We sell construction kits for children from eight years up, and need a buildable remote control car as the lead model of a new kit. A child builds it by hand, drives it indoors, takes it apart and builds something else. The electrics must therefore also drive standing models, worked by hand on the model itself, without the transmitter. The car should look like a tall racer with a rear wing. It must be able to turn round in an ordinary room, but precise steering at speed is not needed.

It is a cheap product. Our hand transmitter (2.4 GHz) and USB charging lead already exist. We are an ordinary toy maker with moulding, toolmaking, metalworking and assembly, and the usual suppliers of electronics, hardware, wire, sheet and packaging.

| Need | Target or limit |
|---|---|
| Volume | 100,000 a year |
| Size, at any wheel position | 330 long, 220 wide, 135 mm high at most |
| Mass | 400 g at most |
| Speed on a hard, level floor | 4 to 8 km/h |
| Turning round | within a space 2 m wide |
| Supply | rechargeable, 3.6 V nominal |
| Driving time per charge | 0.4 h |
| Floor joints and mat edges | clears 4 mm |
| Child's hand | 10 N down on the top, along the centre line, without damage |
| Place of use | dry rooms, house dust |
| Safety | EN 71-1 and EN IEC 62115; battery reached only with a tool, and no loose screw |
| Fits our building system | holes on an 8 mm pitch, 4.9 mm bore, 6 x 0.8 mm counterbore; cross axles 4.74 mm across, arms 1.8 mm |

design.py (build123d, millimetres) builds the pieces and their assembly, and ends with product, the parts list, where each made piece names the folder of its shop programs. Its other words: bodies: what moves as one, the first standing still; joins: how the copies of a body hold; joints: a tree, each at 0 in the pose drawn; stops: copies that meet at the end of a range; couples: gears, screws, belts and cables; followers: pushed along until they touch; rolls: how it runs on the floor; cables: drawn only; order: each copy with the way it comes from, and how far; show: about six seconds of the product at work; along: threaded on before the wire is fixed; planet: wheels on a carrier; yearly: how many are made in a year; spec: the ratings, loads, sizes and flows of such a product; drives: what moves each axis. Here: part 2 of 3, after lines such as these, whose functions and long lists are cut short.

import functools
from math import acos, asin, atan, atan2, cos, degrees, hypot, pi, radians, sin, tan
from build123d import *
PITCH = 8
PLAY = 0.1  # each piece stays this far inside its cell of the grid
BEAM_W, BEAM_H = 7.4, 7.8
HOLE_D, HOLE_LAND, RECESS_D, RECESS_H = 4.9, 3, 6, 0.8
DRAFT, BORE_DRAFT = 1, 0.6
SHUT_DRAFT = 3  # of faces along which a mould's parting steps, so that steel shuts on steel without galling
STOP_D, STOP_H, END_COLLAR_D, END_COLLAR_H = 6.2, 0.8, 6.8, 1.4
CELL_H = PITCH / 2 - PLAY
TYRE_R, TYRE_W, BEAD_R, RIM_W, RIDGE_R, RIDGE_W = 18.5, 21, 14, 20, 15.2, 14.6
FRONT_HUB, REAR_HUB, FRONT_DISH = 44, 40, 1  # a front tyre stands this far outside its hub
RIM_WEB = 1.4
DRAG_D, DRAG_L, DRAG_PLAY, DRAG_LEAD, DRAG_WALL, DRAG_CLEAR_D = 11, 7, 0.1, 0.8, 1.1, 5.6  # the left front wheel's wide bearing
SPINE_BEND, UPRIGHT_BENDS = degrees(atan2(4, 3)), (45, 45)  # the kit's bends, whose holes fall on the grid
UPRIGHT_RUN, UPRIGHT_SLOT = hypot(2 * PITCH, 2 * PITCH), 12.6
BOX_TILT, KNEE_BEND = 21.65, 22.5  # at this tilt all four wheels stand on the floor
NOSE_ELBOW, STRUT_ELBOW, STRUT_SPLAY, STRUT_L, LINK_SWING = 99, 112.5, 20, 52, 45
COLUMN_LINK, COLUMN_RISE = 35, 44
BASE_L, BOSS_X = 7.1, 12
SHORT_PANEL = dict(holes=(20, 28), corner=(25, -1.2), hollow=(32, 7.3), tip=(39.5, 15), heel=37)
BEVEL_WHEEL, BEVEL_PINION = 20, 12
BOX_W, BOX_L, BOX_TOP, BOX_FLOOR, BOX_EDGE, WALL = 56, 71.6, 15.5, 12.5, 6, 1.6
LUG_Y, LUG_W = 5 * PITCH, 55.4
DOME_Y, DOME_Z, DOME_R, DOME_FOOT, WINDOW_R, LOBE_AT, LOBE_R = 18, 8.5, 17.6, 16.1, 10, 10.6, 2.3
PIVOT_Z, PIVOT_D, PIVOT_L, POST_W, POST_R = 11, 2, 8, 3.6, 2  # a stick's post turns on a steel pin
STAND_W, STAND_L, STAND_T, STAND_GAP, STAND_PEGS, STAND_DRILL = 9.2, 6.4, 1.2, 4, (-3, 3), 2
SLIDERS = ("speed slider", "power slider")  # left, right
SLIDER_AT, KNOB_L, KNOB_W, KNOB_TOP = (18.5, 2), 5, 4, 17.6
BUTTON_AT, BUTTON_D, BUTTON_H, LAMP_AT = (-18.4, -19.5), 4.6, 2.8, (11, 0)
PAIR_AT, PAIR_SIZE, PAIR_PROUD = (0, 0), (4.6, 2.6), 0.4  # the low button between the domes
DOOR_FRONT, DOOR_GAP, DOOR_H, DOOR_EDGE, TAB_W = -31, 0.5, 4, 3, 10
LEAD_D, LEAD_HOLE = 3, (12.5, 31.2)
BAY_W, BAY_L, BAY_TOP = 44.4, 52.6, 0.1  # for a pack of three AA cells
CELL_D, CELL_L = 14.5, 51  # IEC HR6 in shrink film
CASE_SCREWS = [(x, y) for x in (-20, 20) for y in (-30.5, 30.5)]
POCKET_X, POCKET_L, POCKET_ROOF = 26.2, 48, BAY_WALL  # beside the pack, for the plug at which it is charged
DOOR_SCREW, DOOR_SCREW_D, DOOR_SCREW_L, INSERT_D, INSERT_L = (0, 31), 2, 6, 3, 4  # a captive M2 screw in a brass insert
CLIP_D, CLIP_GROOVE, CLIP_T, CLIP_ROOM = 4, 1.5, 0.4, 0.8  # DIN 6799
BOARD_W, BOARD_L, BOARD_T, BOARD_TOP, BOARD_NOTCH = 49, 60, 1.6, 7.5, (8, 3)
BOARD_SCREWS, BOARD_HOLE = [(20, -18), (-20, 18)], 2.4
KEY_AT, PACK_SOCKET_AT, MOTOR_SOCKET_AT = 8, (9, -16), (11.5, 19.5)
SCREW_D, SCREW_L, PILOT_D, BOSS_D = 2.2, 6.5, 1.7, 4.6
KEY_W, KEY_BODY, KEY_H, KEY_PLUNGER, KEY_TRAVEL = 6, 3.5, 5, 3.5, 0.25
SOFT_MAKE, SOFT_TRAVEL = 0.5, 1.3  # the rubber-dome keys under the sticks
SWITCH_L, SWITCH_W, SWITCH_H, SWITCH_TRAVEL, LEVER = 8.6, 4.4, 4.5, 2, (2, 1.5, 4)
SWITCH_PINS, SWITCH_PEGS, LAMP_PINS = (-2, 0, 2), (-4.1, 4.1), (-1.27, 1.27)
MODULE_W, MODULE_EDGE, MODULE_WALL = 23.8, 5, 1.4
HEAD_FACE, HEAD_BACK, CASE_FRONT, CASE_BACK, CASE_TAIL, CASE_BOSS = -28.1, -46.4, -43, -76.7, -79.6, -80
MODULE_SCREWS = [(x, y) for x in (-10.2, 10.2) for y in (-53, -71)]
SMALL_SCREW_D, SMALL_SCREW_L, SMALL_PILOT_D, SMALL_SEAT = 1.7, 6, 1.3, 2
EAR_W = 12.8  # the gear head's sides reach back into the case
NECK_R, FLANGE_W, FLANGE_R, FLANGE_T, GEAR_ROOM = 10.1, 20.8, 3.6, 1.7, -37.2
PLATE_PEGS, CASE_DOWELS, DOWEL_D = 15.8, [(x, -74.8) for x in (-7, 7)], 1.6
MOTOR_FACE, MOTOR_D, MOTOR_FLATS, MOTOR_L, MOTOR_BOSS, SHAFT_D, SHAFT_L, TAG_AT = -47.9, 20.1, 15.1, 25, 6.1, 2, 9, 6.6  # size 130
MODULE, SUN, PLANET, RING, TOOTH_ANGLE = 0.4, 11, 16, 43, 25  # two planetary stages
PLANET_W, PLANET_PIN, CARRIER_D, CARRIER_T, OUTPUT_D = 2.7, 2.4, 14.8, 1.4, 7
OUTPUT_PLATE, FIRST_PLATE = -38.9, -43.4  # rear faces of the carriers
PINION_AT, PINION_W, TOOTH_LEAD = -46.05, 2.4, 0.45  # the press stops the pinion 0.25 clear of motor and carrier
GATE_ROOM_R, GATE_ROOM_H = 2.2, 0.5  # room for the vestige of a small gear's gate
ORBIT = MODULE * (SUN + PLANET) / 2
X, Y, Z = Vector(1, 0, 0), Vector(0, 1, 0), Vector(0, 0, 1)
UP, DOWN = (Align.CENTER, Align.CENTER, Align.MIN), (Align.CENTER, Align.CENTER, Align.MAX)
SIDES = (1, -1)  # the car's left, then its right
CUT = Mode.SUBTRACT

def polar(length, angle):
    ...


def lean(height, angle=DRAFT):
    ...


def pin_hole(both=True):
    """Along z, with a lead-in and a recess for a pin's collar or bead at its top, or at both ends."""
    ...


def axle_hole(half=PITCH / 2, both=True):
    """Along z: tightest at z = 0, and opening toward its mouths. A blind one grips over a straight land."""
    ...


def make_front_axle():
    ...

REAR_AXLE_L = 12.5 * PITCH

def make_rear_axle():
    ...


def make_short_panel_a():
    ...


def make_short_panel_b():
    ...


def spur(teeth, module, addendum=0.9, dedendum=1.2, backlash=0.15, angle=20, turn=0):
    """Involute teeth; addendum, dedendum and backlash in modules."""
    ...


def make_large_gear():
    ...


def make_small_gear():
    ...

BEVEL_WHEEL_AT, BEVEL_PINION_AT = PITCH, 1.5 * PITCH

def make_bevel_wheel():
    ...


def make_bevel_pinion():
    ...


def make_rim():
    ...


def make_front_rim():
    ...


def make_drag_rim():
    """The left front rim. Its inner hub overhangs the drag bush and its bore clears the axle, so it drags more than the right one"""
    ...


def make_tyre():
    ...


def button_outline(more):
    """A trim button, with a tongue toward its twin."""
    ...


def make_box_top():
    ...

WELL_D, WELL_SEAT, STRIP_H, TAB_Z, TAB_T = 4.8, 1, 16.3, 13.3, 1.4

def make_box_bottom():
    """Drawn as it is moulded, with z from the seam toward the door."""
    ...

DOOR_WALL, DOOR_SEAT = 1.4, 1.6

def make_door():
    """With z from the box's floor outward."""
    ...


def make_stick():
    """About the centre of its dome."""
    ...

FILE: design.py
def make_stick_stand():
    """With z from the top of the board, in which its pegs are pressed; two cheeks hold the stick's pin."""
    pivot = PIVOT_Z - BOARD_TOP
    with BuildPart() as stand:
        with BuildSketch(Plane.YZ) as cheek:
            Trapezoid(STAND_L, pivot + POST_R + 0.2, 80, align=(Align.CENTER, Align.MIN))
            fillet(cheek.vertices().group_by(Axis.Y)[-1], 1.6)
        extrude(amount=STAND_W / 2, both=True)
        with BuildSketch(Plane.XZ):
            Trapezoid(PIVOT_L + 0.2, PITCH, 90 - DRAFT, align=(Align.CENTER, Align.MIN))
            with Locations((0, STAND_T)):
                Trapezoid(STAND_GAP, PITCH, 90 + DRAFT, align=(Align.CENTER, Align.MIN), mode=CUT)
        extrude(amount=STAND_L, both=True, mode=Mode.INTERSECT)
        Box(STAND_W, STAND_L + 0.2, STAND_T, align=UP)
        with Locations((0, 0, pivot)):
            Cylinder(PIVOT_D / 2 - 0.02, STAND_W, rotation=(0, 90, 0), mode=CUT)
        with Locations(*[(x, 0) for x in STAND_PEGS]):
            Cylinder(STAND_DRILL / 2 + 0.04, BOARD_T - PLAY, align=DOWN)
        chamfer(stand.edges().group_by(Axis.Z)[0], 0.3)
    return stand.part


FLANGE_Z = BOX_TOP - WALL - 0.4  # sliders and buttons are captive under the top
CRUSH, CRUSH_R = 0.04, 0.6


def make_slider():
    """With z from the top of the switch; it is pressed on the lever."""
    base = BOARD_TOP + SWITCH_H
    with BuildPart() as slider:
        with Locations((0, 0, FLANGE_Z - base)):
            Box(KNOB_W + 2, KNOB_L + 2 * SWITCH_TRAVEL + 1.5, 1.2, align=DOWN)
        with BuildSketch(Plane.XY.offset(FLANGE_Z - base)):
            RectangleRounded(KNOB_W, KNOB_L, 1.4)
        extrude(amount=KNOB_TOP - FLANGE_Z - 0.7, taper=DRAFT)
        with Locations((0, 0, KNOB_TOP - base)):
            Box(KNOB_W - 1.2, 1.4, 0.8, align=DOWN)  # a ridge for the finger nail
        with BuildSketch():
            Rectangle(LEVER[1] + 0.04, LEVER[0] + 0.02)
        extrude(amount=LEVER[2], taper=BORE_DRAFT, mode=CUT)
    return slider.part


@functools.cache
def plunger_socket():
    with BuildPart() as socket:  # three crush ribs grip a key's plunger
        with BuildSketch():
            Circle(KEY_PLUNGER / 2 + PLAY)
            with PolarLocations(KEY_PLUNGER / 2 + CRUSH_R - CRUSH, 3):
                Circle(CRUSH_R, mode=CUT)
        extrude(amount=-1)
    return socket.part


def make_trim_button():
    """With z from the top of its key switch's plunger, on which it is pressed."""
    flange = FLANGE_Z - BOARD_TOP - KEY_H
    with BuildPart() as button:
        with BuildSketch(Plane.XY.offset(flange)):
            Circle(BUTTON_D / 2 + 0.6)
            Rectangle(2.8, PITCH / 2 - PLAY, align=(Align.CENTER, Align.MIN))
        extrude(amount=-flange - 0.9)
        with BuildSketch(Plane.XY.offset(flange)):
            add(button_outline(0))
        extrude(amount=BUTTON_H)
        with Locations((0, 0, flange + BUTTON_H + 2.5)):
            Sphere(3, mode=CUT)
        add(plunger_socket(), mode=CUT)
        Cone(1, 0.95, flange + BUTTON_H - 1.7, align=UP, mode=CUT)
    return button.part


def make_pair_button():
    """Pressed on its plunger like the trim button; a dimple takes the point of a pen."""
    flange, top = FLANGE_Z - BOARD_TOP - KEY_H, BOX_TOP + PAIR_PROUD - BOARD_TOP - KEY_H
    with BuildPart() as button:
        with BuildSketch(Plane.XY.offset(flange)):
            RectangleRounded(PAIR_SIZE[0] + 2, KEY_PLUNGER + 1.8, 1.5)
        extrude(amount=-flange - 0.9)
        with BuildSketch(Plane.XY.offset(flange)):
            RectangleRounded(*PAIR_SIZE, 0.5)
        extrude(amount=top - flange, taper=DRAFT)
        with Locations((0, 0, top + 0.4)):
            Sphere(0.9, mode=CUT)
        add(plunger_socket(), mode=CUT)
    return button.part


KEYS = [(0, s * DOME_Y + t * KEY_AT) for s in (-1, 1) for t in (-1, 1)]
BUTTONS = [*[("Trim button", (BUTTON_AT[0], BUTTON_AT[1] - s * PITCH / 2), X * s) for s in SIDES], ("Pair button", PAIR_AT, X)]
KEY_SPOTS = [*KEYS, *(spot for _, spot, _ in BUTTONS)]
STAND_HOLES = [(x, s * DOME_Y) for s in SIDES for x in STAND_PEGS]
SWITCHES = [(s * SLIDER_AT[0], SLIDER_AT[1]) for s in SIDES]
PIN_DRILL, PEG_DRILL, WIRE_DRILL, AERIAL_PAD = 0.9, 1.5, 1.1, (-21, -8)


def board_outline():
    w, l, (a, b) = BOARD_W / 2, BOARD_L / 2, BOARD_NOTCH
    quarter = [(w, l - b), (w - a, l - b), (w - a, l)]
    half = quarter + [(-x, y) for x, y in quarter[::-1]]
    return half + [(-x, -y) for x, y in half]


def make_board():
    with BuildPart() as board:
        with BuildSketch() as plan:
            Polygon(*board_outline(), align=None)
            fillet(plan.vertices(), 1)
            for spots, d in ((BOARD_SCREWS, BOARD_HOLE), (STAND_HOLES, STAND_DRILL), ([AERIAL_PAD], WIRE_DRILL), ([(x, y + p) for x, y in SWITCHES for p in SWITCH_PEGS], PEG_DRILL),
                             ([(x, y + p) for x, y in SWITCHES for p in SWITCH_PINS] + [(LAMP_AT[0] + p, LAMP_AT[1]) for p in LAMP_PINS], PIN_DRILL)):
                with Locations(*spots):
                    Circle(d / 2, mode=CUT)
        extrude(amount=BOARD_T)
    return board.part


# ---------------------------------------------------------------- Motor module


def module_section(inset):
    with BuildSketch() as section:
        RectangleRounded(MODULE_W - 2 * inset, MODULE_W - 2 * inset, MODULE_EDGE - inset)
    return section.sketch


HEAD_BOSS, HEAD_DOTS, HEAD_NOTCH = HEAD_FACE - CELL_H, (5.8, -40.5), (6.6, 6.6, -37.1)
RING_FRONT, BOSS_WINDOW = OUTPUT_PLATE + PLAY, (3.9, 5)
HOLE_SLACK = 0.4  # one hole of the face is this much longer than wide: the nylon's shrinkage and swell shift it against a beam's pitch


def long_hole():
    """A blind pin hole along z with its recess, drawn out along x."""
    floor = BEAM_H / 2 - RECESS_H
    with BuildPart() as hole:
        for d, start, end in ((HOLE_D, -floor - 0.4, floor), (RECESS_D - 0.06, floor, PITCH / 2)):
            with BuildSketch(Plane.XY.offset(start)):
                SlotCenterToCenter(HOLE_SLACK, d)
            extrude(amount=end - start)
    return hole.part


def head_window(length=PITCH):
    """Room for a pin's bead and tip behind a hole in the face, open toward x."""
    with BuildPart() as window:
        with Locations((PITCH - RECESS_D / 2, 0, HEAD_FACE - BEAM_H + 0.35)):
            Box(length, RECESS_D - 0.4, 1.1, align=(Align.MIN, Align.CENTER, Align.CENTER))
    return window.part


def boss_window(side, length=PITCH):
    """The same under an upright hole, on one side of the axis."""
    with BuildPart() as window:
        with Locations((PITCH - RECESS_D / 2 + 0.2, side * sum(BOSS_WINDOW) / 2, HEAD_BOSS)):
            Box(length, BOSS_WINDOW[1] - BOSS_WINDOW[0], RECESS_D - 0.4, align=(Align.MIN, Align.CENTER, Align.CENTER))
    return window.part


def make_gear_head():
    """The dark output end with the ring gear; z is the station along the spine."""
    wall, half = HEAD_FACE - BEAM_H, MODULE_W / 2
    with BuildPart() as head:
        with BuildSketch(Plane.XY.offset(CASE_FRONT + PLAY)):
            add(module_section(0))
        extrude(amount=wall - CASE_FRONT - PLAY, taper=DRAFT)
        with BuildSketch(Plane.XY.offset(HEAD_BACK)):  # the flange that the case halves close on
            RectangleRounded(FLANGE_W, FLANGE_W, FLANGE_R)
        extrude(amount=FLANGE_T)
        with BuildSketch(Plane.XY.offset(CASE_FRONT + PLAY)):
            Rectangle(MODULE_W, EAR_W)
        extrude(amount=HEAD_BACK - CASE_FRONT - PLAY, taper=BORE_DRAFT)
        with Locations((0, 0, HEAD_BACK)):  # for the pegs of the motor plate
            with GridLocations(PLATE_PEGS, PLATE_PEGS, 2, 2):
                Cylinder(DOWEL_D / 2, FLANGE_T, align=UP, mode=CUT)
        with Locations((0, 0, HEAD_BACK)):
            Cylinder(NECK_R, CASE_FRONT - HEAD_BACK + 1, align=UP)
        with Locations((0, 0, wall - 0.5)):
            Cone(4.9, 4.75, BEAM_H + 0.5, align=UP)
            with PolarLocations(PITCH, 4):
                Cone(3.75, 3.6, BEAM_H + 0.5, align=UP)
        with BuildPart(mode=Mode.PRIVATE) as boss:  # four bosses with upright pin holes
            with BuildSketch(Plane.XZ.offset(-PITCH)):
                with Locations((0, HEAD_BOSS)):
                    Circle(3.6)
                    Polygon((-3.6, 0), (-3.68, -4.5), (3.68, -4.5), (3.6, 0), align=None)
            extrude(amount=CELL_H + 0.6, both=True)
            with BuildSketch(Plane.XY.offset(wall - 0.5)):
                with Locations((0, (half - 0.15 + 3.4) / 2)):
                    Rectangle(PITCH, half - 0.15 - 3.4)
            extrude(amount=PITCH + 1, taper=DRAFT, mode=Mode.INTERSECT)
        with PolarLocations(0, 2):
            with Locations((PITCH, 0), (-PITCH, 0)):
                add(boss.part)
        with PolarLocations(0, 2):
            with Locations(*[(s * PITCH, PITCH - 0.2, HEAD_BOSS) for s in SIDES]):
                add(pin_hole(False), rotation=(-90, 0, 0), mode=CUT)
        with Locations((0, 0, HEAD_BOSS)):
            with PolarLocations(PITCH, 3, start_angle=90, angular_range=270):
                add(pin_hole(False), mode=CUT)
            with Locations((PITCH, 0)):
                add(long_hole(), mode=CUT)
        with PolarLocations(0, 4):  # a window to the outside behind each of the eight holes
            add(head_window(), mode=CUT)
        with PolarLocations(0, 2):
            add([boss_window(s) for s in SIDES], mode=CUT)
        with PolarLocations(0, 2):
            with Locations(*[(s * HEAD_DOTS[0], half, HEAD_DOTS[1]) for s in SIDES]):
                Cylinder(1, 1.6, rotation=(90, 0, 0), mode=CUT)
        with Locations((0, 0, HEAD_NOTCH[2])):  # a notch at each corner keeps it from sinking
            with GridLocations(2 * HEAD_NOTCH[0] + PITCH, 2 * HEAD_NOTCH[1] + PITCH, 2, 2):
                Box(PITCH, PITCH, 1.8, mode=CUT)
        with Locations((0, 0, GEAR_ROOM)):
            Cone(OUTPUT_D / 2 + 0.1, OUTPUT_D / 2 + 0.2, HEAD_FACE - GEAR_ROOM, align=UP, mode=CUT)
            Cone(CARRIER_D / 2 + 0.7, CARRIER_D / 2 + 0.4, 2, align=DOWN, mode=CUT)
        with BuildSketch(Plane.XY.offset(HEAD_BACK)):
            add(spur(RING, MODULE, addendum=1.15, dedendum=0.7, backlash=-0.15, angle=TOOTH_ANGLE, turn=180 / RING))
        extrude(amount=RING_FRONT - HEAD_BACK, mode=CUT)
        with Locations((0, 0, HEAD_BACK)):  # a lead-in for the planets
            Cone(MODULE * (RING / 2 + 0.6), MODULE * (RING / 2 - 1), TOOTH_LEAD, align=UP, mode=CUT)
    return head.part


def make_motor_plate():
    """Closes the gearbox, and centres the motor in the ring gear by its boss; with z from the motor's face."""
    thickness = HEAD_BACK - MOTOR_FACE
    with BuildPart() as plate:
        with BuildSketch():
            RectangleRounded(FLANGE_W - 1, FLANGE_W - 1, FLANGE_R)
            Circle(MOTOR_BOSS / 2 - 0.03, mode=CUT)
        extrude(amount=thickness)
        chamfer(plate.faces().sort_by(Axis.Z)[0].inner_wires()[0].edges(), 0.3)
        with Locations((0, 0, thickness)):
            with GridLocations(PLATE_PEGS, PLATE_PEGS, 2, 2):
                Cylinder(DOWEL_D / 2 + 0.04, FLANGE_T - PLAY, align=UP)
        chamfer(plate.edges().group_by(Axis.Z)[-1], 0.3)
    return plate.part


def small_gear(teeth, width, both=False):
    """From z = 0 up. The teeth are chamfered at the top, or at both ends, to slide into mesh."""
    with BuildPart() as gear:
        Cylinder(MODULE * (teeth / 2 + 1), width, align=UP)
        chamfer(gear.edges().filter_by(GeomType.CIRCLE).sort_by(Axis.Z)[0 if both else 1:], TOOTH_LEAD)
        with BuildSketch():
            add(spur(teeth, MODULE, addendum=0.85, dedendum=1.1, backlash=0.12, angle=TOOTH_ANGLE))
        extrude(amount=width, mode=Mode.INTERSECT)
    return gear.part


def make_pinion():
    with BuildPart() as pinion:
        add(small_gear(SUN, PINION_W))
        Cylinder(SHAFT_D / 2 - 0.02, PINION_W, align=UP, mode=CUT)
        Cone(SHAFT_D / 2 + 0.2, SHAFT_D / 2 - 0.05, 0.35, align=UP, mode=CUT)  # leads the knurl in
    return pinion.part


def make_planet():
    with BuildPart() as planet:
        add(small_gear(PLANET, PLANET_W, both=True))
        Cylinder(PLANET_PIN / 2 + PLAY, PLANET_W, align=UP, mode=CUT)
        with Locations((0, 0, PLANET_W)):  # its gate is sunk below the face that runs on the carrier
            Cone(GATE_ROOM_R, GATE_ROOM_R + 0.1, GATE_ROOM_H, align=DOWN, mode=CUT)
    return planet.part


def carrier_plate():
    """From z = 0 up, with three planet pins below."""
    with BuildPart() as plate:
        Cylinder(CARRIER_D / 2, CARRIER_T, align=UP)
        with PolarLocations(ORBIT, 3):
            Cylinder(PLANET_PIN / 2, PLANET_W + 2 * PLAY, align=DOWN)
        chamfer(plate.edges().group_by(Axis.Z)[0], 0.3)
    return plate.part


def make_first_carrier():
    with BuildPart() as carrier:
        add(carrier_plate())
        with Locations((0, 0, CARRIER_T)):
            add(small_gear(SUN, PLANET_W + 2 * PLAY))
        Cone(SHAFT_D / 2 + 0.12, SHAFT_D / 2 + 0.07, CARRIER_T + PLANET_W + 2 * PLAY, align=UP, mode=CUT)  # runs on the motor's shaft
        Cone(GATE_ROOM_R + 0.1, GATE_ROOM_R, GATE_ROOM_H - PLAY, align=UP, mode=CUT)  # clears the pinion's gate
    return carrier.part


def make_output_carrier():
    length = HEAD_FACE - 2 * PLAY - OUTPUT_PLATE
    with BuildPart() as carrier:
        add(carrier_plate())
        with Locations((0, 0, CARRIER_T)):
            Cone(OUTPUT_D / 2, OUTPUT_D / 2 - lean(length - CARRIER_T, BORE_DRAFT), length - CARRIER_T, align=UP)
        with Locations((0, 0, length - BEAM_H)):
            add(axle_hole(PITCH, False), mode=CUT)
        Cylinder(SHAFT_D / 2 + 0.3, 0.6, align=UP, mode=CUT)  # clears the end of the motor's shaft
    return carrier.part


def case_prism(inset, start, end):
    """The case's section above the seam, between two stations."""
    w = MODULE_W / 2 - inset
    with BuildPart() as prism:
        with BuildSketch(Plane.XZ.offset(-start)) as section:
            Polygon((-w, 0), (w, 0), (w - lean(w), w), (lean(w) - w, w), align=None)
            fillet(section.vertices().group_by(Axis.Y)[-1], MODULE_EDGE - inset)
        extrude(amount=start - end)
    return prism.part


def case_room(start, end, width=MODULE_W):
    with BuildPart() as room:
        with BuildSketch():
            with Locations((0, (start + end) / 2)):
                Rectangle(width, start - end)
        extrude(amount=MODULE_W / 2, taper=BORE_DRAFT)
        add(case_prism(MODULE_WALL, start + 1, end - 1), mode=Mode.INTERSECT)
    return room.part


def ear_notch():
    """Takes the gear head's ears."""
    height = EAR_W / 2 + PLAY
    with BuildPart() as notch:
        with BuildSketch():
            with Locations((0, HEAD_BACK - PLAY - lean(height, SHUT_DRAFT))):
                Rectangle(MODULE_W + 2, PITCH, align=(Align.CENTER, Align.MIN))
        extrude(amount=height, taper=SHUT_DRAFT)
    return notch.part


BOSS_FOOT, TAIL_W, CRADLE_L = PITCH / 2 + PLAY, 8.8, 4.6


@functools.cache
def case_half():
    """x across, y the station along the spine, z from the seam outward."""
    first, second = (y for _, y in MODULE_SCREWS[:2])
    with BuildPart() as case:
        with BuildSketch(Plane.XY.offset(BOSS_FOOT)) as plan:
            with Locations((0, CASE_BACK)):
                Rectangle(MODULE_W + 2, 40, align=(Align.CENTER, Align.MIN))
        extrude(amount=PITCH, taper=DRAFT)
        extrude(plan.sketch, amount=-PITCH, taper=SHUT_DRAFT)
        with BuildSketch(Plane.XY.offset(BOSS_FOOT)):
            with Locations((0, CASE_TAIL)):
                Rectangle(TAIL_W, PITCH, align=(Align.CENTER, Align.MIN))
        extrude(amount=PITCH, both=True, taper=DRAFT)
        add(case_prism(0, CASE_FRONT, CASE_TAIL - 1), mode=Mode.INTERSECT)
        split(bisect_by=Plane((0, CASE_FRONT, 0), z_dir=(0, -1, -lean(1, BORE_DRAFT))))
        with BuildSketch(Plane.XY.offset(BOSS_FOOT)):  # two bosses with upright pin holes
            with Locations(*[(s * PITCH, CASE_BOSS + 2.4) for s in SIDES]):
                SlotCenterToCenter(4.8, BEAM_W + 0.1, rotation=90)
        extrude(amount=BEAM_H - 0.05, taper=DRAFT)
        with Locations(*[(s * PITCH, CASE_BOSS, PITCH) for s in SIDES]):
            add(pin_hole(), mode=CUT)
        add(case_room(HEAD_BACK + FLANGE_T + 0.15, first + CRADLE_L / 2), mode=CUT)
        add(ear_notch(), mode=CUT)
        add(case_room(first - CRADLE_L / 2, second + CRADLE_L / 2), mode=CUT)
        add(case_room(second, CASE_TAIL + MODULE_WALL, MOTOR_BOSS + 0.2), mode=CUT)
        with BuildSketch(Plane.XZ.offset(-MOTOR_FACE)):  # the cradles
            Circle(MOTOR_D / 2 + 0.05)
            Trapezoid(MOTOR_FLATS + 0.4, MOTOR_D + 2, 90 - BORE_DRAFT, mode=Mode.INTERSECT)
        cradle = extrude(amount=MOTOR_L + 0.2, mode=Mode.PRIVATE)
        add(split(cradle, Plane((0, MOTOR_FACE - MOTOR_L - 0.2, 0), z_dir=(0, 1, -lean(1, BORE_DRAFT))), mode=Mode.PRIVATE), mode=CUT)
        with Locations((0, CASE_FRONT)):
            Cylinder(NECK_R - 0.02, 4, rotation=(90, 0, 0), mode=CUT)  # it closes without play on the gear head's neck
    return case.part


LEAD_NOTCH, NOTCH_W, LEAD_EXIT, LEAD_RISE = 8, 4.6, 4.4, 25  # the seat of the lead's strain relief


def make_case_top():
    with BuildPart() as case:
        add(case_half())
        with Locations(*CASE_DOWELS):
            Cylinder(DOWEL_D / 2 - 0.04, 1.8, align=DOWN)
        chamfer(case.edges().group_by(Axis.Z)[0], 0.3)
        with Locations(*MODULE_SCREWS):
            Cone(SMALL_PILOT_D / 2 + 0.03, SMALL_PILOT_D / 2 - 0.03, SMALL_SCREW_L - SMALL_SEAT + 1, align=UP, mode=CUT)
        with BuildSketch(Plane.XZ.offset(-CASE_TAIL - MODULE_WALL - 0.3)) as notch:
            Trapezoid(NOTCH_W, LEAD_NOTCH, 90 - DRAFT, align=(Align.CENTER, Align.MIN))
            fillet(notch.vertices().group_by(Axis.Y)[-1], LEAD_D / 2)
        extrude(amount=MODULE_WALL + 0.6, mode=CUT)
    return case.part


def make_case_bottom():
    with BuildPart() as case:
        add(case_half())
        with Locations(*CASE_DOWELS):
            Cylinder(DOWEL_D / 2, 2.2, align=UP, mode=CUT)
        with Locations(*MODULE_SCREWS):
            Cylinder(SMALL_SCREW_D / 2 + PLAY, 2 * SMALL_SEAT, mode=CUT)
        with BuildSketch(Plane.XY.offset(SMALL_SEAT)):  # pockets for the screw heads, open to the sides
            with Locations(*[(x * 1.2, y) for x, y in MODULE_SCREWS]):
                SlotCenterToCenter(abs(MODULE_SCREWS[0][0]) * 0.4, 3.5)
        extrude(amount=MODULE_W / 2, taper=-BORE_DRAFT, mode=CUT)
    return case.part


# ---------------------------------------------------------------- Bought parts


def make_motor():
    with BuildPart() as motor:
        for inset, top, length in ((0, 0, MOTOR_L - 5), (1, 5 - MOTOR_L, 5)):  # can, end cap
            with BuildSketch(Plane.XY.offset(top)):
                Circle((MOTOR_D - inset) / 2)
                Rectangle(MOTOR_D + 1, MOTOR_FLATS - inset, mode=Mode.INTERSECT)
            extrude(amount=-length)
        fillet(motor.faces().sort_by(Axis.Z)[-1].edges(), 0.9)
        Cylinder(MOTOR_BOSS / 2, 1.6, align=UP)
        Cylinder(SHAFT_D / 2 + 0.02, 5.2, mode=CUT)
        with Locations((0, 0, -MOTOR_L)):
            Cylinder(MOTOR_BOSS / 2, 1.5, align=DOWN)
            with Locations((TAG_AT, 0), (-TAG_AT, 0)):
                Box(0.4, 2, 3, align=DOWN)
    return motor.part


def make_motor_shaft():
    with BuildPart() as shaft:
        with Locations((0, 0, -2.5)):
            Cylinder(SHAFT_D / 2, SHAFT_L + 2.5, align=UP)
        chamfer(shaft.edges().group_by(Axis.Z)[-1], 0.2)
        with BuildSketch(Plane.XY.offset(PINION_AT + 0.3 - MOTOR_FACE)):  # a straight knurl under the pinion
            with PolarLocations(SHAFT_D / 2 - 0.05, 12):
                Rectangle(0.17, 0.17, rotation=45)
        extrude(amount=PINION_W - 0.5)
    return shaft.part


def make_capacitor():
    """A ceramic disc whose legs reach the motor's tags."""
    with BuildPart() as capacitor:
        Cylinder(1.4, 1.4, rotation=(90, 0, 0))
        Box(2 * TAG_AT + 1, 0.5, 0.5)
    return capacitor.part


def make_strain_relief():
    """Moulded on the motor's lead; its groove takes the wall of the case. About the middle of that wall, at the seam."""
    with BuildPart() as relief:
        with BuildSketch(Plane.XZ) as neck:
            Trapezoid(NOTCH_W - 0.2, LEAD_NOTCH - 0.1, 90 - DRAFT, align=(Align.CENTER, Align.MIN))
            fillet(neck.vertices().group_by(Axis.Y)[-1], LEAD_D / 2)
        extrude(amount=MODULE_WALL / 2 + 0.2, both=True)
        with Locations(*[(0, s * (MODULE_WALL / 2 + 0.6), 1.5) for s in SIDES]):
            Box(NOTCH_W + 1.4, 0.9, LEAD_NOTCH - 1, align=UP)
        with Locations((0, 0, LEAD_EXIT)):
            Cylinder(LEAD_D / 2, PITCH, rotation=(90 - LEAD_RISE, 0, 0), mode=CUT)
    return relief.part


TIE_HEAD = (2.6, 3.4, 3.4)


def make_cable_tie():
    """Drawn tight round the box's lead and cut off at its head."""
    with BuildPart() as tie:
        Cylinder(LEAD_D / 2 + 0.85, 1.8)
        with Locations((LEAD_D / 2 + 0.5 + TIE_HEAD[0] / 2, 0)):
            Box(*TIE_HEAD)
        Cylinder(LEAD_D / 2, 2, mode=CUT)
    return tie.part


def tapping_screw(d, length, head, height):
    with BuildPart() as screw:
        with BuildSketch(Plane.XZ):
            Polygon((0, -length), (0.1 * d, -length), (d / 2, 0.8 * d - length), (d / 2, 0), (head / 2, 0), (head / 2, 0.58 * height), (head / 3, height), (0, height), align=None)
        revolve()
        with Locations((0, 0, height)):
            with PolarLocations(0, 2, angular_range=180):
                Box(0.55 * head, 0.12 * head, height, mode=CUT)
    return screw.part


def make_screw():
    return tapping_screw(SCREW_D, SCREW_L, 4.2, 1.83)


def make_small_screw():
    return tapping_screw(SMALL_SCREW_D, SMALL_SCREW_L, 3.2, 1.41)


CLIP_AT = DOOR_SEAT + PLAY  # under the screw's head


def make_door_screw():
    """Pan head; a groove takes the clip that keeps it in the door."""
    r, head, height = DOOR_SCREW_D / 2, 2 * DOOR_SCREW_D, 1.6
    groove = [(r, -CLIP_AT - CLIP_T - 0.05), (CLIP_GROOVE / 2, -CLIP_AT - CLIP_T - 0.05), (CLIP_GROOVE / 2, -CLIP_AT), (r, -CLIP_AT)]
    with BuildPart() as screw:
        with BuildSketch(Plane.XZ):
            Polygon((0, -DOOR_SCREW_L), (r - 0.25, -DOOR_SCREW_L), (r, 0.25 - DOOR_SCREW_L), *groove, (r, 0), (head / 2, 0), (head / 2, 0.7), (1.2, height), (0, height), align=None)
        revolve()
        with Locations((0, 0, height)):
            with PolarLocations(0, 2, angular_range=180):
                Box(0.55 * head, 0.12 * head, height, mode=CUT)
    return screw.part


def make_clip():
    """Open toward x."""
    with BuildPart() as clip:
        with BuildSketch():
            Circle(CLIP_D / 2)
            Circle(CLIP_GROOVE / 2, mode=CUT)
            Rectangle(CLIP_D, CLIP_GROOVE - 0.22, align=(Align.MIN, Align.CENTER), mode=CUT)
        extrude(amount=CLIP_T)
    return clip.part


def make_insert():
    with BuildPart() as insert:
        Cylinder(INSERT_D / 2, INSERT_L, align=DOWN)
        Cylinder(DOOR_SCREW_D / 2, INSERT_L, align=DOWN, mode=CUT)
    return insert.part


def make_pivot_pin():
    with BuildPart() as pin:
        Cylinder(PIVOT_D / 2, PIVOT_L, align=UP)
        chamfer(pin.edges().filter_by(GeomType.CIRCLE), 0.2)
    return pin.part


def make_pack():
    with BuildPart() as pack:
        with BuildSketch(Plane.XZ):
            with GridLocations(CELL_D, 0, 3, 1):
                Circle(CELL_D / 2)
            Rectangle(2 * CELL_D, CELL_D - 3)  # the film between the cells
        extrude(amount=CELL_L / 2, both=True)
        with Locations((CELL_D / 2, 0, CELL_D / 2 - 1.25)):
            Box(5, 22, 1)  # a strap fuse in the hollow between two cells
    return pack.part


def key_body(travel):
    with BuildPart() as body:
        Box(KEY_W, KEY_W, KEY_BODY, align=UP)
        with Locations((0, 0, KEY_BODY)):
            Cylinder(KEY_PLUNGER / 2 + PLAY, travel + 1, align=DOWN, mode=CUT)
        with GridLocations(7.4, 4.5, 2, 2):
            Box(1.6, 0.7, 0.3, align=UP)
    return body.part


def make_key_switch():
    return key_body(KEY_TRAVEL)


def make_stick_switch():
    return key_body(SOFT_TRAVEL)


def make_key_plunger():
    with BuildPart() as plunger:
        with Locations((0, 0, KEY_H)):
            Cylinder(KEY_PLUNGER / 2, KEY_H - KEY_BODY + 0.8, align=DOWN)
        chamfer(plunger.edges().group_by(Axis.Z)[-1], 0.15)
    return plunger.part


def make_slide_switch():
    with BuildPart() as body:
        Box(SWITCH_L, SWITCH_W, SWITCH_H, align=UP)
        with Locations((0, 0, SWITCH_H)):
            Box(LEVER[0] + SWITCH_TRAVEL + 0.2, LEVER[1] + 0.2, 2, mode=CUT)
        with Locations(*[(x, 0) for x in SWITCH_PINS]):
            Box(0.6, 0.4, 3.2, align=DOWN)
        with Locations(*[(x, 0) for x in SWITCH_PEGS]):
            Box(0.3, 1.1, 3, align=DOWN)
    return body.part


def make_switch_lever():
    with BuildPart() as lever:
        with Locations((-SWITCH_TRAVEL / 2, 0, SWITCH_H - 0.95)):
            Box(LEVER[0], LEVER[1], LEVER[2] + 0.95, align=UP)
    return lever.part


LAMP_LIFT = 3.8


def make_lamp():
    with BuildPart() as lamp:
        Cylinder(1.9, 1, align=UP)
        Cylinder(1.5, 5.2, align=UP)
        fillet(lamp.edges().group_by(Axis.Z)[-1], 1.4)
        with Locations(*[(x, 0) for x in LAMP_PINS]):
            Box(0.5, 0.5, LAMP_LIFT + BOARD_T + 1, align=DOWN)
    return lamp.part


def make_board_socket():
    """JST PH, side entry, its mouth toward y."""
    with BuildPart() as socket:
        Box(7.9, 6, 5.5, align=UP)
        with Locations((0, 1, 3)):
            Box(5.9, 5, 3.6, mode=CUT)
            with Locations((0, 0, 2)):
                Box(2, 5, 1.2, mode=CUT)
    return socket.part


def make_board_plug():
    with BuildPart() as plug:
        with Locations((0, 1.9, 3)):
            Box(5.92, 6.8, 3.5)
            with Locations((0, 0, 1.9)):
                Box(1.8, 6.8, 0.8)  # its key
    return plug.part


RCY_W, RCY_T, RCY_L, RCY_PLUG, RCY_DEPTH = 6.7, 3.9, 17, (14, 5.2, 2.5), 8


def make_bay_socket():
    """JST RCY, two poles, along x from its mouth; a groove takes the plug's key."""
    with BuildPart() as socket:
        Box(RCY_L, RCY_W, RCY_T, align=(Align.MAX, Align.CENTER, Align.CENTER))
        Box(2 * RCY_DEPTH, RCY_PLUG[1] - 0.02, RCY_PLUG[2] + 0.1, mode=CUT)
        with Locations((0, 1.3, RCY_PLUG[2] / 2)):
            Box(2 * RCY_DEPTH, 1.2, 0.8, mode=CUT)
    return socket.part


def make_bay_plug():
    with BuildPart() as plug:
        with Locations((RCY_PLUG[0] / 2 - RCY_DEPTH, 0)):
            Box(*RCY_PLUG)
            with Locations((0, 1.3, RCY_PLUG[2] / 2)):
                Box(RCY_PLUG[0], 1, 0.6)
    return plug.part


PLUG_W, PLUG_H, PLUG_HALF, SHRINK_L = 7.6, 5.6, 6.5, (10, 20.5)


def make_lead_socket():
    """JST SM, two poles, along x; the catch stands on its top."""
    with BuildPart() as socket:
        with Locations((1, 0)):
            Box(2 * PLUG_HALF - 2, PLUG_W, PLUG_H)
        with Locations((1 - PLUG_HALF / 2, 0)):
            Box(PLUG_HALF + 2, PLUG_W - 1.8, PLUG_H - 1.8, mode=CUT)
        with Locations((1, 0, PLUG_H / 2)):
            with GridLocations(0, 5.4, 1, 2):
                Box(2 * PLUG_HALF - 2, 1, 1.4, align=UP)
        with Locations(*[(-1, s * (PLUG_W / 2 + 1.2), -0.8) for s in SIDES]):  # ears for a panel
            Box(PLUG_HALF, 2.6, 3)
    return socket.part

def make_lead_plug():
    with BuildPart() as plug:
        with Locations((1 - PLUG_HALF / 2, 0)):
            Box(PLUG_HALF + 2, PLUG_W - 1.78, PLUG_H - 1.9)
        with BuildSketch(Plane.XZ):  # the latch
            Polygon((-PLUG_HALF, 0), (1.8 - PLUG_HALF, 0), (1.8 - PLUG_HALF, 3.4), (PLUG_HALF - 2, 3.1), (PLUG_HALF - 2, 4.6), (-1, 5.2), (-PLUG_HALF - 3, 5.6),
                    (-PLUG_HALF - 3, 4.7), (-PLUG_HALF, 4), align=None)
        extrude(amount=1.9, both=True)
    return plug.part


def shrink_sleeve(length):
    with BuildPart() as sleeve:
        with BuildSketch(Plane.YZ, Plane.YZ.offset(0.35 * length)):
            RectangleRounded(PLUG_W - 1, PLUG_H - 0.8, 1)
        loft()
        with BuildSketch(Plane.YZ.offset(0.35 * length)):
            RectangleRounded(PLUG_W - 1, PLUG_H - 0.8, 1)
        with BuildSketch(Plane.YZ.offset(0.35 * length + 3)):
            RectangleRounded(LEAD_D + 1.4, LEAD_D + 1.2, 2)
        loft()
        with BuildSketch(Plane.YZ.offset(0.35 * length + 3)):
            RectangleRounded(LEAD_D + 1.4, LEAD_D + 1.2, 2)
        extrude(amount=0.65 * length - 3)
        Cylinder(LEAD_D / 2 + PLAY, 2 * length, rotation=(0, 90, 0), mode=CUT)
    return sleeve.part


def make_short_shrink_sleeve():
    return shrink_sleeve(SHRINK_L[0])


def make_long_shrink_sleeve():
    return shrink_sleeve(SHRINK_L[1])


# ---------------------------------------------------------------- The build, step by step

P = PITCH
NOSE = Pos(0, 0, TYRE_R) * Rot(BOX_TILT - KNEE_BEND, 0, 0)  # at the front axle
BOX = NOSE * Pos(0, 6 * P, -P) * Rot(KNEE_BEND, 0, 0) * Pos(0, 7 * P, P)  # at the middle of the box's seam
RIDGE = BOX * Pos(0, 9 * P, 0)  # the top of the inverted V
REAR = RIDGE * Rot(-SPINE_BEND, 0, 0) * Pos(0, 11 * P, 0)  # at the rear axle
WING = REAR * Pos(0, -10 * P, 0) * Rot(UPRIGHT_BENDS[0], 0, 0) * Pos(0, UPRIGHT_RUN, 0) * Rot(UPRIGHT_BENDS[1] - 90, 0, 0)  # at the uprights' knees
BONNET = BOX * Pos(0, -LUG_Y, 3 * P) * Rot(90 - NOSE_ELBOW, 0, 0)  # at the elbows that carry the nose panels
COLUMN = BOX * Pos(0, 4 * P, 3 * P) * Rot(COLUMN_LINK, 0, 0) * Pos(0, P, 0) * Rot(90 - COLUMN_LINK - COLUMN_RISE, 0, 0)  # z toward the small gear
SHAFT = REAR * Rot(-90, 0, 0)  # z along the motor, toward the axle
LEAD = BOX * Pos(24, 37, 49.5) * Rot(0, 0, 29) * Rot(0, -24, 0) * Rot(25, 0, 0)  # the plug in the motor's lead

PLACES, BODIES, JOINS = {}, {"chassis": []}, []


def point(frame, *spot):
    return [round(v, 3) for v in (frame * Pos(*spot)).position]


def heading(frame, way):
    return [round(v, 5) for v in (frame * Pos(way)).position - frame.position]


def step(copies, frame, way):
    """way: the side that the copies come from, or several moves from their place outward."""
    if way is None:
        return {"put": copies}
    if isinstance(way, list):
        return {"put": copies, "path": [heading(frame, move) for move in way]}
    return {"put": copies, "from": heading(frame, way), "travel": 130}


def join(copy, **others):
    JOINS.extend([copy, other, how] for how, copies in others.items() for other in copies)


def place(piece, frame, spot, x=X, z=None, body="chassis", **others):
    """Sets a copy with its own x and z along these ways of the frame, and names it."""
    z = z or (Y if abs(x.Z) > 0.9 else Z)
    PLACES.setdefault(piece, []).append(frame * Plane(spot, x, z).location)
    copy = f"{piece}-{len(PLACES[piece])}"
    BODIES.setdefault(body, []).append(copy)
    join(copy, **others)
    return copy


def fit(steps, way, piece, frame, *where, **more):
    copy = place(piece, frame, *where, **more)
    steps.append(step([copy], frame, way))
    return copy


def mount(steps, way, name, frame, group):
    steps += [{"group": name, "steps": group}, step(["@" + name], frame, way)]


def wheel(steps, way, name, frame, x, piece, dish, body, **others):
    out, pair = X if x > 0 else -X, []
    rim = fit(pair, None, piece, frame, (x, 0, 0), Y, out, body=body, **others)
    tyre = fit(pair, out, "Tyre", frame, Vector(x, 0, 0) + out * dish, Y, out, body=body, press=[rim])
    mount(steps, way, name, frame, pair)
    return tyre


def planet_stage(steps, number, plate):
    """Three planets behind a carrier's plate, each turned to mesh with the sun."""
    planets = []
    for k, angle in enumerate(range(0, 360, 120)):
        turn = angle * (1 + SUN / PLANET) + 180 + 180 / PLANET
        spot = polar(ORBIT, angle) + Z * (plate - PLAY - PLANET_W)
        planets.append((place("Planet", SHAFT, spot, polar(1, turn), body=f"planet {number}{'abc'[k]}"), spot))
    steps.append(step([copy for copy, _ in planets], SHAFT, -Z))
    return planets


# Motor module
gearbox, rotor, module = [], [], []
head = fit(gearbox, None, "Gear head", SHAFT, (0, 0, 0))
output = fit(gearbox, -Z, "Output carrier", SHAFT, (0, 0, OUTPUT_PLATE), body="output")
second_planets = planet_stage(gearbox, 2, OUTPUT_PLATE)
first_carrier = fit(gearbox, -Z, "First carrier", SHAFT, (0, 0, FIRST_PLATE), body="first carrier")
first_planets = planet_stage(gearbox, 1, FIRST_PLATE)
motor_plate = fit(gearbox, -Z, "Motor plate", SHAFT, (0, 0, MOTOR_FACE), press=[head])
motor, motor_shaft = place("Motor", SHAFT, (0, 0, MOTOR_FACE), Y, press=[motor_plate]), place("Motor shaft", SHAFT, (0, 0, MOTOR_FACE), body="rotor")
rotor.append({"put": [motor, motor_shaft]})
pinion = fit(rotor, Z, "Pinion", SHAFT, (0, 0, PINION_AT), body="rotor", press=[motor_shaft])
fit(rotor, -Z, "Capacitor", SHAFT, (-0.7, 0, MOTOR_FACE - MOTOR_L - 3.25), Y, solder=[motor])
mount(gearbox, -Z, "motor with pinion", SHAFT, rotor)
fit(module, None, "Case bottom", REAR, (0, 0, 0), -X, -Z)
mount(module, Z, "gearbox", REAR, gearbox)
RELIEF = REAR * Pos(0, CASE_TAIL + MODULE_WALL / 2, 0)
fit(module, Z, "Strain relief", RELIEF, (0, 0, 0))
fit(module, Z, "Case top", REAR, (0, 0, 0))
module.append(step([place("Small screw", REAR, (x, y, -SMALL_SEAT), X, -Z) for x, y in MODULE_SCREWS], REAR, -Z))

# Rear frame, with the bevel pair and the axle
car = []
AXLE = REAR * Rot(180 / BEVEL_PINION, 0, 0)  # half a tooth on, to mesh
rear_frame = fit(car, None, "Frame", REAR, (0, 0, 0))
drive_axle = fit(car, -Y, "Axle 4", REAR, (0, -2.5 * P, 0), Y, body="output", press=[output])
bevel_wheel = fit(car, [Y * 9, Z * 60], "Bevel wheel", REAR, (0, -BEVEL_WHEEL_AT, 0), X, Y, body="output", press=[drive_axle])
bevel_pinion = place("Bevel pinion", AXLE, (-BEVEL_PINION_AT, 0, 0), Y, X, body="rear axle")
car.append(step([bevel_pinion], REAR, [X * -4, Z * 60]))
gear_bush = place("Black half bush", AXLE, (-2.25 * P, 0, 0), Y, X, body="rear axle")
car.append(step([gear_bush], REAR, Z))
rear_axle = fit(car, X, "Rear axle", AXLE, (6 * P - REAR_AXLE_L / 2, 0, 0), body="rear axle", press=[bevel_pinion, gear_bush])
frame_pins = [fit(car, -Y, "Pin", REAR, (s * 2 * P, -2.5 * P, 0), Y, snap=[rear_frame]) for s in SIDES]
cross_beam = fit(car, -Y, "Blue beam 7", REAR, (-3 * P, -3 * P, 0), X, Y, snap=frame_pins)
for s in SIDES:
    fit(car, -Y, "Pin", REAR, (s * P, -3.5 * P, 0), Y, X if s > 0 else Z, snap=[cross_beam, head])  # in the long hole, its bead catches on the flanks
mount(car, -Y, "motor module", REAR, module)

blocks = {}
for s in SIDES:
    pins = [fit(car, Z, "Pin", REAR, (s * x, -2 * P, P / 2), Z, snap=[rear_frame]) for x in (P, 3 * P)]
    rail = []
    blocks[s] = fit(rail, None, "Four-pin block", REAR, (s * 3 * P, -5 * P, 0), Y)
    pins.append(fit(rail, Z, "Pin", REAR, (s * 3 * P, -6 * P, P / 2), Z, snap=[blocks[s]]))
    fit(rail, Z, "L beam 3x5", REAR, (s * 3 * P, -2 * P, P), -Y, Z * -s, snap=pins)
    mount(car, Z, f"rear rail {'left' if s > 0 else 'right'}", REAR, rail)

# Receiver box
box, circuit = [], []
box_top = fit(box, None, "Box top", BOX, (0, 0, 0))
fit(box, -Z, "Cable tie", BOX, (*LEAD_HOLE, BOX_TOP - WALL - TIE_HEAD[2] / 2))  # a pull on the lead ends here
board = fit(circuit, None, "Board", BOX, (0, 0, BOARD_TOP - BOARD_T))
plungers, sticks, levers = [], [], []
for k, spot in enumerate(KEY_SPOTS):
    kind = "Stick" if spot in KEYS else "Key"
    pair = [place(f"{kind} switch", BOX, (*spot, BOARD_TOP), solder=[board]), place(f"{kind} plunger", BOX, (*spot, BOARD_TOP), body=f"key {k + 1}")]
    circuit.append(step(pair, BOX, Z))
    plungers.append(pair[1])
for k, (name, spot, way) in enumerate(BUTTONS, len(KEYS)):
    fit(circuit, Z, name, BOX, (*spot, BOARD_TOP + KEY_H), way, body=f"key {k + 1}", press=[plungers[k]])
STICKS = {"front stick": -DOME_Y, "rear stick": DOME_Y}
for name, y in STICKS.items():
    rocker = []
    stand = fit(rocker, None, "Stick stand", BOX, (0, y, BOARD_TOP), press=[board])
    sticks.append(fit(rocker, Z, "Stick", BOX, (0, y, DOME_Z), body=name))
    fit(rocker, -X, "Pivot pin", BOX, (-PIVOT_L / 2, y, PIVOT_Z), Y, X, press=[stand])
    mount(circuit, Z, f"{name} on its stand", BOX, rocker)
for (x, y), name in zip(SWITCHES, SLIDERS):
    pair = [place("Slide switch", BOX, (x, y, BOARD_TOP), -Y, solder=[board]), place("Switch lever", BOX, (x, y, BOARD_TOP), -Y, body=name)]
    circuit.append(step(pair, BOX, Z))
    levers.append(fit(circuit, Z, "Slider", BOX, (x, y + SWITCH_TRAVEL / 2, BOARD_TOP + SWITCH_H), body=name, press=[pair[1]]))
fit(circuit, Z, "Lamp", BOX, (*LAMP_AT, BOARD_TOP + LAMP_LIFT), solder=[board])
UNDER = {name: BOX * Pos(*spot, BOARD_TOP - BOARD_T) * Rot(0, 180, 0) for name, spot in (("Pack", PACK_SOCKET_AT), ("Motor", MOTOR_SOCKET_AT))}
sockets = {name: fit(circuit, Z, f"{name} socket", frame, (0, 0, 0), solder=[board]) for name, frame in UNDER.items()}
mount(box, -Z, "receiver board", BOX, circuit)
box.append(step([place("Screw", BOX, (*spot, BOARD_TOP - BOARD_T), X, -Z) for spot in BOARD_SCREWS], BOX, -Z))
for name, frame in UNDER.items():  # a lead's crimped contacts pass the hole in its shell before they are latched in the plug
    fit(box, [Y * 4.8, Z * 60], f"{name} plug", frame, (0, 0, 0), press=[sockets[name]])
shell, pair, door = [], [], []
box_bottom = fit(shell, None, "Box bottom", BOX, (0, 0, 0), -X, -Z)
fit(shell, -Z, "Insert", BOX, (*DOOR_SCREW, CLIP_ROOM - BOX_FLOOR), X, -Z, press=[box_bottom])
mount(box, -Z, "box bottom", BOX, shell)
box.append(step([place("Screw", BOX, (*spot, -WELL_SEAT), X, -Z) for spot in CASE_SCREWS], BOX, -Z))
PACK_Z = BAY_TOP - CELL_D / 2 - 0.5
fit(box, -Z, "Pack", BOX, (0, 0, PACK_Z))
BAY_PLUG = BOX * Plane((POCKET_X - RCY_T / 2 - 0.2, 2, 1.5 - BOX_FLOOR), x_dir=Y, z_dir=X).location
bay_socket = fit(pair, None, "Bay socket", BAY_PLUG, (0, 0, 0))
fit(pair, X, "Bay plug", BAY_PLUG, (0, 0, 0), press=[bay_socket])
mount(box, -Z, "pack's plug", BOX, pair)
fit(door, None, "Door", BOX, (0, 0, -BOX_FLOOR), -X, -Z)
door_screw = fit(door, -Z, "Door screw", BOX, (*DOOR_SCREW, -BOX_FLOOR - DOOR_SEAT), X, -Z)
fit(door, Y, "Clip", BOX, (*DOOR_SCREW, CLIP_AT + 0.03 - BOX_FLOOR - DOOR_SEAT), -Y, clamp=[door_screw])
mount(box, [Y * 3, Z * -60], "door", BOX, door)
box[-1]["turn"] = {"at": point(BOX, 0, DOOR_FRONT - 0.2, -10.3), "axis": heading(BOX, X), "angle": -4.6}  # its tab goes in first, and the screw draws it shut

front_frame = fit(box, Y, "Frame", BOX, (0, 7 * P, 0))
for s in SIDES:
    fit(box, Z, "Axle 3", BOX, (s * 3 * P, LUG_Y, 0), Z, press=[box_bottom])

# The bent side beams join the two halves of the spine
side_beams = {}
for s in SIDES:
    name = "left" if s > 0 else "right"
    side = []
    side_beams[s] = fit(side, None, "Side beam", REAR, (s * 4 * P, -11 * P, 0), Y, X, snap=[blocks[s]])
    fit(side, X * -s, "Red axle 2", REAR, (s * 3.5 * P, -5 * P, 0), press=[side_beams[s]])
    fit(side, X * -s, "Axle pin", BOX, (s * 3.5 * P, 7 * P, 0), X * s, press=[side_beams[s]], snap=[front_frame])
    fit(side, X * -s, "Pin", BOX, (s * 3.5 * P, 8 * P, 0), snap=[side_beams[s], front_frame])
    mount(car, X * s, f"side beam {name}", REAR, side)
    if s > 0:
        mount(car, -X, "receiver box", BOX, box)

# Front axle: it is fast in a swivel block and two eye pins, and swings with them on a king pin ahead of it and off centre.
# The left wheel, on the longer arm, drags on a wide bush, and the nose slides on the acetal block.
# Going forward, that drag holds the axle on its stop; in reverse it swings it to its lock, and the car turns on a radius of 0.7 m
front, spindle, KING_PIN = [], [], (-P, -P)
centre = KING_PIN[0]
front_axle = fit(spindle, None, "Front axle", NOSE, (-FRONT_HUB - P / 2, 0, 0), body="steering")
FRONT_WHEELS = {"front wheel right": -FRONT_HUB, "front wheel left": FRONT_HUB}


def thread_on(piece, x, steps=front, way=X):
    return fit(steps, way, piece, NOSE, (x, 0, 0), Y, X, body="steering", press=[front_axle])


def front_wheel(steps, name, rim):
    return name, wheel(steps, X, name, NOSE, FRONT_WHEELS[name], rim, FRONT_DISH, name)


front_wheels = [front_wheel(spindle, "front wheel right", "Front rim")]
thread_on("Half bush", 0.75 * P - FRONT_HUB, spindle)
axle_beam = fit(front, None, "Blue beam 7", NOSE, (centre - 3 * P, P, 0), X, Y, body="steering")
for s in SIDES:
    fit(front, -Y, "Eye pin", NOSE, (centre + s * 3 * P, 0, 0), Y, X, body="steering", snap=[axle_beam], press=[front_axle])
    thread_on("Joiner", centre + s * 1.5 * P, way=-Y)
axle_block = fit(front, -Y, "Swivel block", NOSE, (*KING_PIN, 0), Y, body="steering", press=[front_axle])
mount(front, -X, "front axle with its right wheel", NOSE, spindle)
for piece, x in (("Sleeve", 3 * P), ("Sleeve", 4 * P), ("Drag bush", FRONT_HUB - (RIM_WEB + DRAG_L) / 2 - 2 * PLAY)):
    thread_on(piece, x)
front_wheels.append(front_wheel(front, "front wheel left", "Drag rim"))
thread_on("Dark half bush", FRONT_HUB + 0.75 * P)
thread_on("Collar", FRONT_HUB + P + END_COLLAR_H / 2)

# Nose: two layers of black beams round the axle's carrier
nose = []
lower = {1: fit(nose, None, "Beam 5", NOSE, (P, -P, -P), Y)}
stack = {1: [fit(nose, Z, "Long pin", NOSE, (P, y, 0), Z, snap=[lower[1]]) for y in (2 * P, 3 * P)]}
spacer = fit(nose, Z, "Spacer", NOSE, (P, 2 * P, 0), press=stack[1][:1])  # the stop for straight ahead
nose_beam = fit(nose, Z, "Beam 5", NOSE, (-2 * P, 3 * P, 0), press=stack[1][1:])
stack[-1] = [fit(nose, -Z, "Long pin", NOSE, (-P, 3 * P, 0), Z, press=[nose_beam])]
lower[-1] = fit(nose, -Z, "Beam 5", NOSE, (-P, -P, -P), Y, snap=stack[-1])
lock_pin = fit(nose, Z, "Long pin", NOSE, (-P, 2 * P, 0), Z, snap=[lower[-1]])  # left bare, it is the stop in reverse
stack[-1].append(lock_pin)
upper = [fit(nose, Z, "Beam 5", NOSE, (s * P, -P, P), Y, snap=stack[s]) for s in SIDES]
pins = [fit(nose, Z, "Pin", NOSE, (s * P, P, 1.5 * P), Z, snap=[held]) for s, held in zip(SIDES, upper)]
fit(nose, Z, "T beam", NOSE, (0, P, 2 * P), snap=pins)
for s in SIDES:
    link = []
    post = fit(link, None, "Beam 3", BOX, (s * P, -7 * P, -P), Z, X)
    pins = [fit(link, X * s, "Blue pin", BOX, (s * 1.5 * P, -7 * P, z), snap=[post]) for z in (-P, P)]
    knee = fit(link, X * s, "Knee connector", NOSE, (s * 2 * P, 6 * P, -P), -Y, -X, snap=pins[:1])
    arm = fit(link, X * s, "Straight connector", BOX, (s * 2 * P, -7 * P, P), Y, X, snap=pins[1:])
    for z, held, lugs in ((P, arm, box_top), (-P, knee, box_bottom)):
        fit(link, Y, "Grey axle pin", BOX, (s * 2 * P, -5.5 * P, z), -Y, press=[held], snap=[lugs])
    short = fit(link, -Y, "Axle 2", NOSE, (s * 2 * P, 4.5 * P, -P), Y, press=[knee])
    end = fit(link, -Y, "End connector", NOSE, (s * 2 * P, 3 * P, -P), Y, press=[short])
    fit(link, Z, "Pin", NOSE, (s * 2 * P, 3 * P, -P / 2), Z, snap=[end, nose_beam])
    mount(nose, -Z, f"nose link {'left' if s > 0 else 'right'}", NOSE, link)
mount(nose, -Y, "front axle", NOSE, front)
king_pin = fit(nose, Z, "Axle 4", NOSE, (*KING_PIN, P / 2), Z, body="steering", press=[axle_block])
fit(nose, Z, "Sleeve", NOSE, (*KING_PIN, 2 * P), body="steering", press=[king_pin])
mount(car, -Y, "nose", BOX, nose)

# Struts beside the box
for s in SIDES:
    outward = Vector(s * cos(radians(LINK_SWING)), -sin(radians(LINK_SWING)))
    along = Vector(s * sin(radians(STRUT_SPLAY)), cos(radians(STRUT_SPLAY)))
    free = Vector(s * sin(radians(STRUT_SPLAY + 180 - STRUT_ELBOW)), cos(radians(STRUT_SPLAY + 180 - STRUT_ELBOW)))
    pivot = Vector(s * 3 * P, -LUG_Y)
    eye = pivot + outward * P
    link = fit(car, outward, "Axle link", BOX, pivot, outward)
    fit(car, Z, "Axle 3", BOX, pivot, Z, outward, press=[link, box_bottom])
    pin = fit(car, Z, "Pin", BOX, eye + Z * P / 2, Z, snap=[link])
    strut = []
    foot = fit(strut, None, "Straight connector", BOX, eye + Z * P, along, snap=[pin])
    rod = fit(strut, along, "Strut", BOX, eye + Z * P + along * STRUT_L / 2, along, press=[foot])
    fit(strut, along, "Strut connector", BOX, eye + Z * P + along * STRUT_L, free if s > 0 else -along, -Z, press=[rod])
    mount(car, Z, f"strut {'left' if s > 0 else 'right'}", BOX, strut)

# Nose panels
bonnet = []
HAND = {1: "B", -1: "A"}
spine = fit(bonnet, None, "Beam 2", BONNET, (0, -1.5 * P - SHORT_PANEL["holes"][0], P), -Y, X)
pins = [fit(bonnet, X, "Black long pin", BONNET, (0, -1.5 * P - x, P), -X, press=[spine]) for x in SHORT_PANEL["holes"]]
for s in SIDES:
    cover = fit(bonnet, X * s, f"Short panel {HAND[s]}", BONNET, (s * 3 * P, -1.5 * P, 0), -Y, snap=pins)
    pin = fit(bonnet, Y, "Axle pin", BONNET, (s * P, -1.5 * P, 0), Y, snap=[cover])
    elbow = fit(bonnet, Y, "Elbow connector", BONNET, (s * P, 0, 0), -Y, X, press=[pin])
    bonnet.append(step([place("Grey axle pin", BOX, (s * P, -LUG_Y, 1.5 * P), Z, press=[elbow], snap=[box_top])], BOX, -Z))
mount(car, Z, "nose panels", BOX, bonnet)

# Canopy, shoulders and the small gear
canopy, column = [], []
tie = fit(canopy, None, "Beam 2", BOX, (0, P, 5 * P), Z, X)
tie_pins = [fit(canopy, X, "Long pin", BOX, (0, P, z), -X, press=[tie]) for z in (5 * P, 6 * P)]
yoke = fit(column, None, "Straight connector", COLUMN, (0, 0, 0))
stem = fit(column, Z, "Axle pin", COLUMN, (0, 0, P / 2), Z, snap=[yoke])
neck = fit(column, Z, "Light joiner", COLUMN, (0, 0, 1.5 * P), press=[stem])
short = fit(column, Z, "Axle 2", COLUMN, (0, 0, 2.5 * P), Z, press=[neck])
fit(column, Z, "Small gear", COLUMN, (0, 0, 3 * P), press=[short])
hangers = {}
for s in SIDES:
    pin = fit(column, X * s, "Axle pin", COLUMN, (s * 1.5 * P, 0, 0), X * -s, press=[yoke])
    link = fit(column, X * s, "Beam 2", BOX, (s * 2 * P, 4 * P, 3 * P), Y * cos(radians(COLUMN_LINK)) + Z * sin(radians(COLUMN_LINK)), X, snap=[pin])
    hangers[s] = fit(column, X * s, "Axle pin", BOX, (s * 2.5 * P, 4 * P, 3 * P), X * s, snap=[link])
for s in SIDES:
    bow = fit(canopy, X * s, "L beam 2x4", BOX, (s * P, P, 5 * P), -Y, -X, snap=tie_pins)
    pins = [fit(canopy, X * s, "Pin", BOX, (s * 1.5 * P, y, 5 * P), snap=[bow]) for y in (0, -P)]
    side = []
    block = fit(side, None, "Cross block", BOX, (s * 3 * P, 4 * P, 3 * P), Z, X, press=[hangers[s]])
    through = fit(side, Y, "Long pin", BOX, (s * 3 * P, 4 * P, 4 * P), -Y, press=[block])
    fit(side, -Y, f"Long panel {HAND[s]}", BOX, (s * 4 * P, 3.5 * P, 4 * P), -Y, snap=[through, *pins])
    shoulder = fit(side, Y, f"Short panel {HAND[s]}", BOX, (s * 3 * P, 4.5 * P, 4 * P), Y, X * s, snap=[through])
    pins = [fit(side, -Z, "Pin", BOX, (s * 4 * P, 4.5 * P + x, 1.5 * P), Z, snap=[shoulder]) for x in SHORT_PANEL["holes"]]
    foot = fit(side, -Z, "L beam 3x4", BOX, (s * 4 * P, 9 * P, P), X * -s, Z * s, snap=pins)
    for x in (P, 3 * P):
        fit(side, -Z, "Pin", BOX, (s * x, 9 * P, P / 2), Z, snap=[foot, front_frame])
    mount(canopy, X * s, f"canopy {'left' if s > 0 else 'right'}", BOX, side)
    if s > 0:
        mount(canopy, -X, "small gear", BOX, column)
mount(car, Z, "canopy", BOX, canopy)

# Wing
SPINDLE = WING * Pos(0, 0, 4 * P) * Rot(SPINE_BEND - BOX_TILT + 90 - sum(UPRIGHT_BENDS), 0, 0)
spindle = []
large_gear = fit(spindle, None, "Large gear", SPINDLE, (0, 0, 0), Y, X, body="wing shaft")
short = fit(spindle, X, "Axle 3", SPINDLE, (0, 0, 0), body="wing shaft", press=[large_gear])
couplers = {s: fit(spindle, X * s, "Straight connector", SPINDLE, (s * 2 * P, 0, 0), X, Y, body="wing shaft", press=[short]) for s in SIDES}
uprights = {}
for s in SIDES:
    pins = [fit(car, X * s, "Pin", REAR, (s * 4.5 * P, y, 0), snap=[side_beams[s]]) for y in (-11 * P, -10 * P)]
    uprights[s] = fit(car, X * s, "Wing upright", REAR, (s * 5 * P, -10 * P, 0), Y, X, snap=pins)
    journal = []
    stub = fit(journal, None, "Stop axle", SPINDLE, (s * 6.5 * P, 0, 0), X * -s, body="wing shaft", press=[couplers[s]])
    fit(journal, X * -s, "Sleeve", SPINDLE, (s * 6 * P, 0, 0), Y, X, body="wing shaft", press=[stub])
    if s < 0:
        fit(car, Z, "Sleeve", SPINDLE, (s * 4 * P, 0, 0), Y, X, body="wing shaft", press=[stub])
    mount(car, X * s, f"wing stub {'left' if s > 0 else 'right'}", SPINDLE, journal)
    if s > 0:
        fit(car, -X, "Sleeve", SPINDLE, (s * 4 * P, 0, 0), Y, X, body="wing shaft", press=[stub])
        mount(car, [X * -9, Z * 130], "large gear", SPINDLE, spindle)
for s in SIDES:
    tip = []
    blade = fit(tip, None, f"Long panel {HAND[-s]}", WING, (s * 5.5 * P, 0, 6 * P), X * s)
    pin = fit(tip, -Z, "Pin", WING, (s * (5.5 * P + BOSS_X), 0, 5.5 * P), Z, snap=[blade])
    prop = fit(tip, -Z, "End connector", WING, (s * (5.5 * P + BOSS_X), 0, 5 * P), X * -s, snap=[pin])
    fit(tip, X * -s, "Axle pin", WING, (s * 5.5 * P, 0, 5 * P), X * s, press=[prop], snap=[uprights[s]])
    fit(tip, X * -s, "Axle pin", WING, (s * 5.5 * P, 0, 6 * P), X * -s, press=[uprights[s]], snap=[blade])
    mount(car, X * s, f"wing {'left' if s > 0 else 'right'}", WING, tip)

# Rear wheels, and the plug last. Its halves and sleeves are fitted to their leads at the factory, and the user only latches them
rear_tyres = []
for s in SIDES:
    fit(car, X * s, "Black sleeve", AXLE, (s * (REAR_HUB - P), 0, 0), Y, X * -s, body="rear axle", press=[rear_axle])  # pushed home on it, the tyre clears the frame by 1.2
    rear_tyres.append(wheel(car, X * s, f"rear wheel {'left' if s > 0 else 'right'}", AXLE, s * REAR_HUB, "Rim", 0, "rear axle", press=[rear_axle]))
fit(car, X, "Dark half bush", AXLE, (REAR_HUB + 0.75 * P, 0, 0), Y, X, body="rear axle", press=[rear_axle])
fit(car, -X, "Cross block", AXLE, (-REAR_HUB - 1.2 * P, 0, 0), -Y, X, body="rear axle", press=[rear_axle])
lead = []
socket = fit(lead, None, "Lead socket", LEAD, (0, 0, 0))
fit(lead, X, "Long shrink sleeve", LEAD, (PLUG_HALF, 0, 0), glue=[socket])
plug = fit(lead, -X, "Lead plug", LEAD, (0, 0, 0), press=[socket])
fit(lead, -X, "Short shrink sleeve", LEAD, (-PLUG_HALF, 0, 0), -X, glue=[plug])
mount(car, Z, "lead's plug", BOX, lead)


def copies(piece, shape):
    return [where * shape for where in PLACES[piece]]


if __name__ == "__main__":
    assembly = Compound(children=[
        *copies("Box top", make_box_top()),  # Box top
        *copies("Box bottom", make_box_bottom()),  # Box bottom
        *copies("Door", make_door()),  # Door
        *copies("Stick", make_stick()),  # Stick
        *copies("Stick stand", make_stick_stand()),  # Stick stand
        *copies("Slider", make_slider()),  # Slider
        *copies("Trim button", make_trim_button()),  # Trim button
        *copies("Pair button", make_pair_button()),  # Pair button
        *copies("Board", make_board()),  # Board
        *copies("Case top", make_case_top()),  # Case top
        *copies("Case bottom", make_case_bottom()),  # Case bottom
        *copies("Gear head", make_gear_head()),  # Gear head
        *copies("Motor plate", make_motor_plate()),  # Motor plate
        *copies("Pinion", make_pinion()),  # Pinion
        *copies("Planet", make_planet()),  # Planet
        *copies("First carrier", make_first_carrier()),  # First carrier
        *copies("Output carrier", make_output_carrier()),  # Output carrier
        *copies("Bevel wheel", make_bevel_wheel()),  # Bevel wheel
        *copies("Bevel pinion", make_bevel_pinion()),  # Bevel pinion
        *copies("Large gear", make_large_gear()),  # Large gear
        *copies("Small gear", make_small_gear()),  # Small gear
        *copies("Rim", make_rim()),  # Rim
        *copies("Front rim", make_front_rim()),  # Front rim
        *copies("Drag rim", make_drag_rim()),  # Drag rim
        *copies("Tyre", make_tyre()),  # Tyre
        *copies("Rear axle", make_rear_axle()),  # Rear axle
        *copies("Front axle", make_front_axle()),  # Front axle
        *copies("Short panel A", make_short_panel_a()),  # Short panel A
        *copies("Short panel B", make_short_panel_b()),  # Short panel B
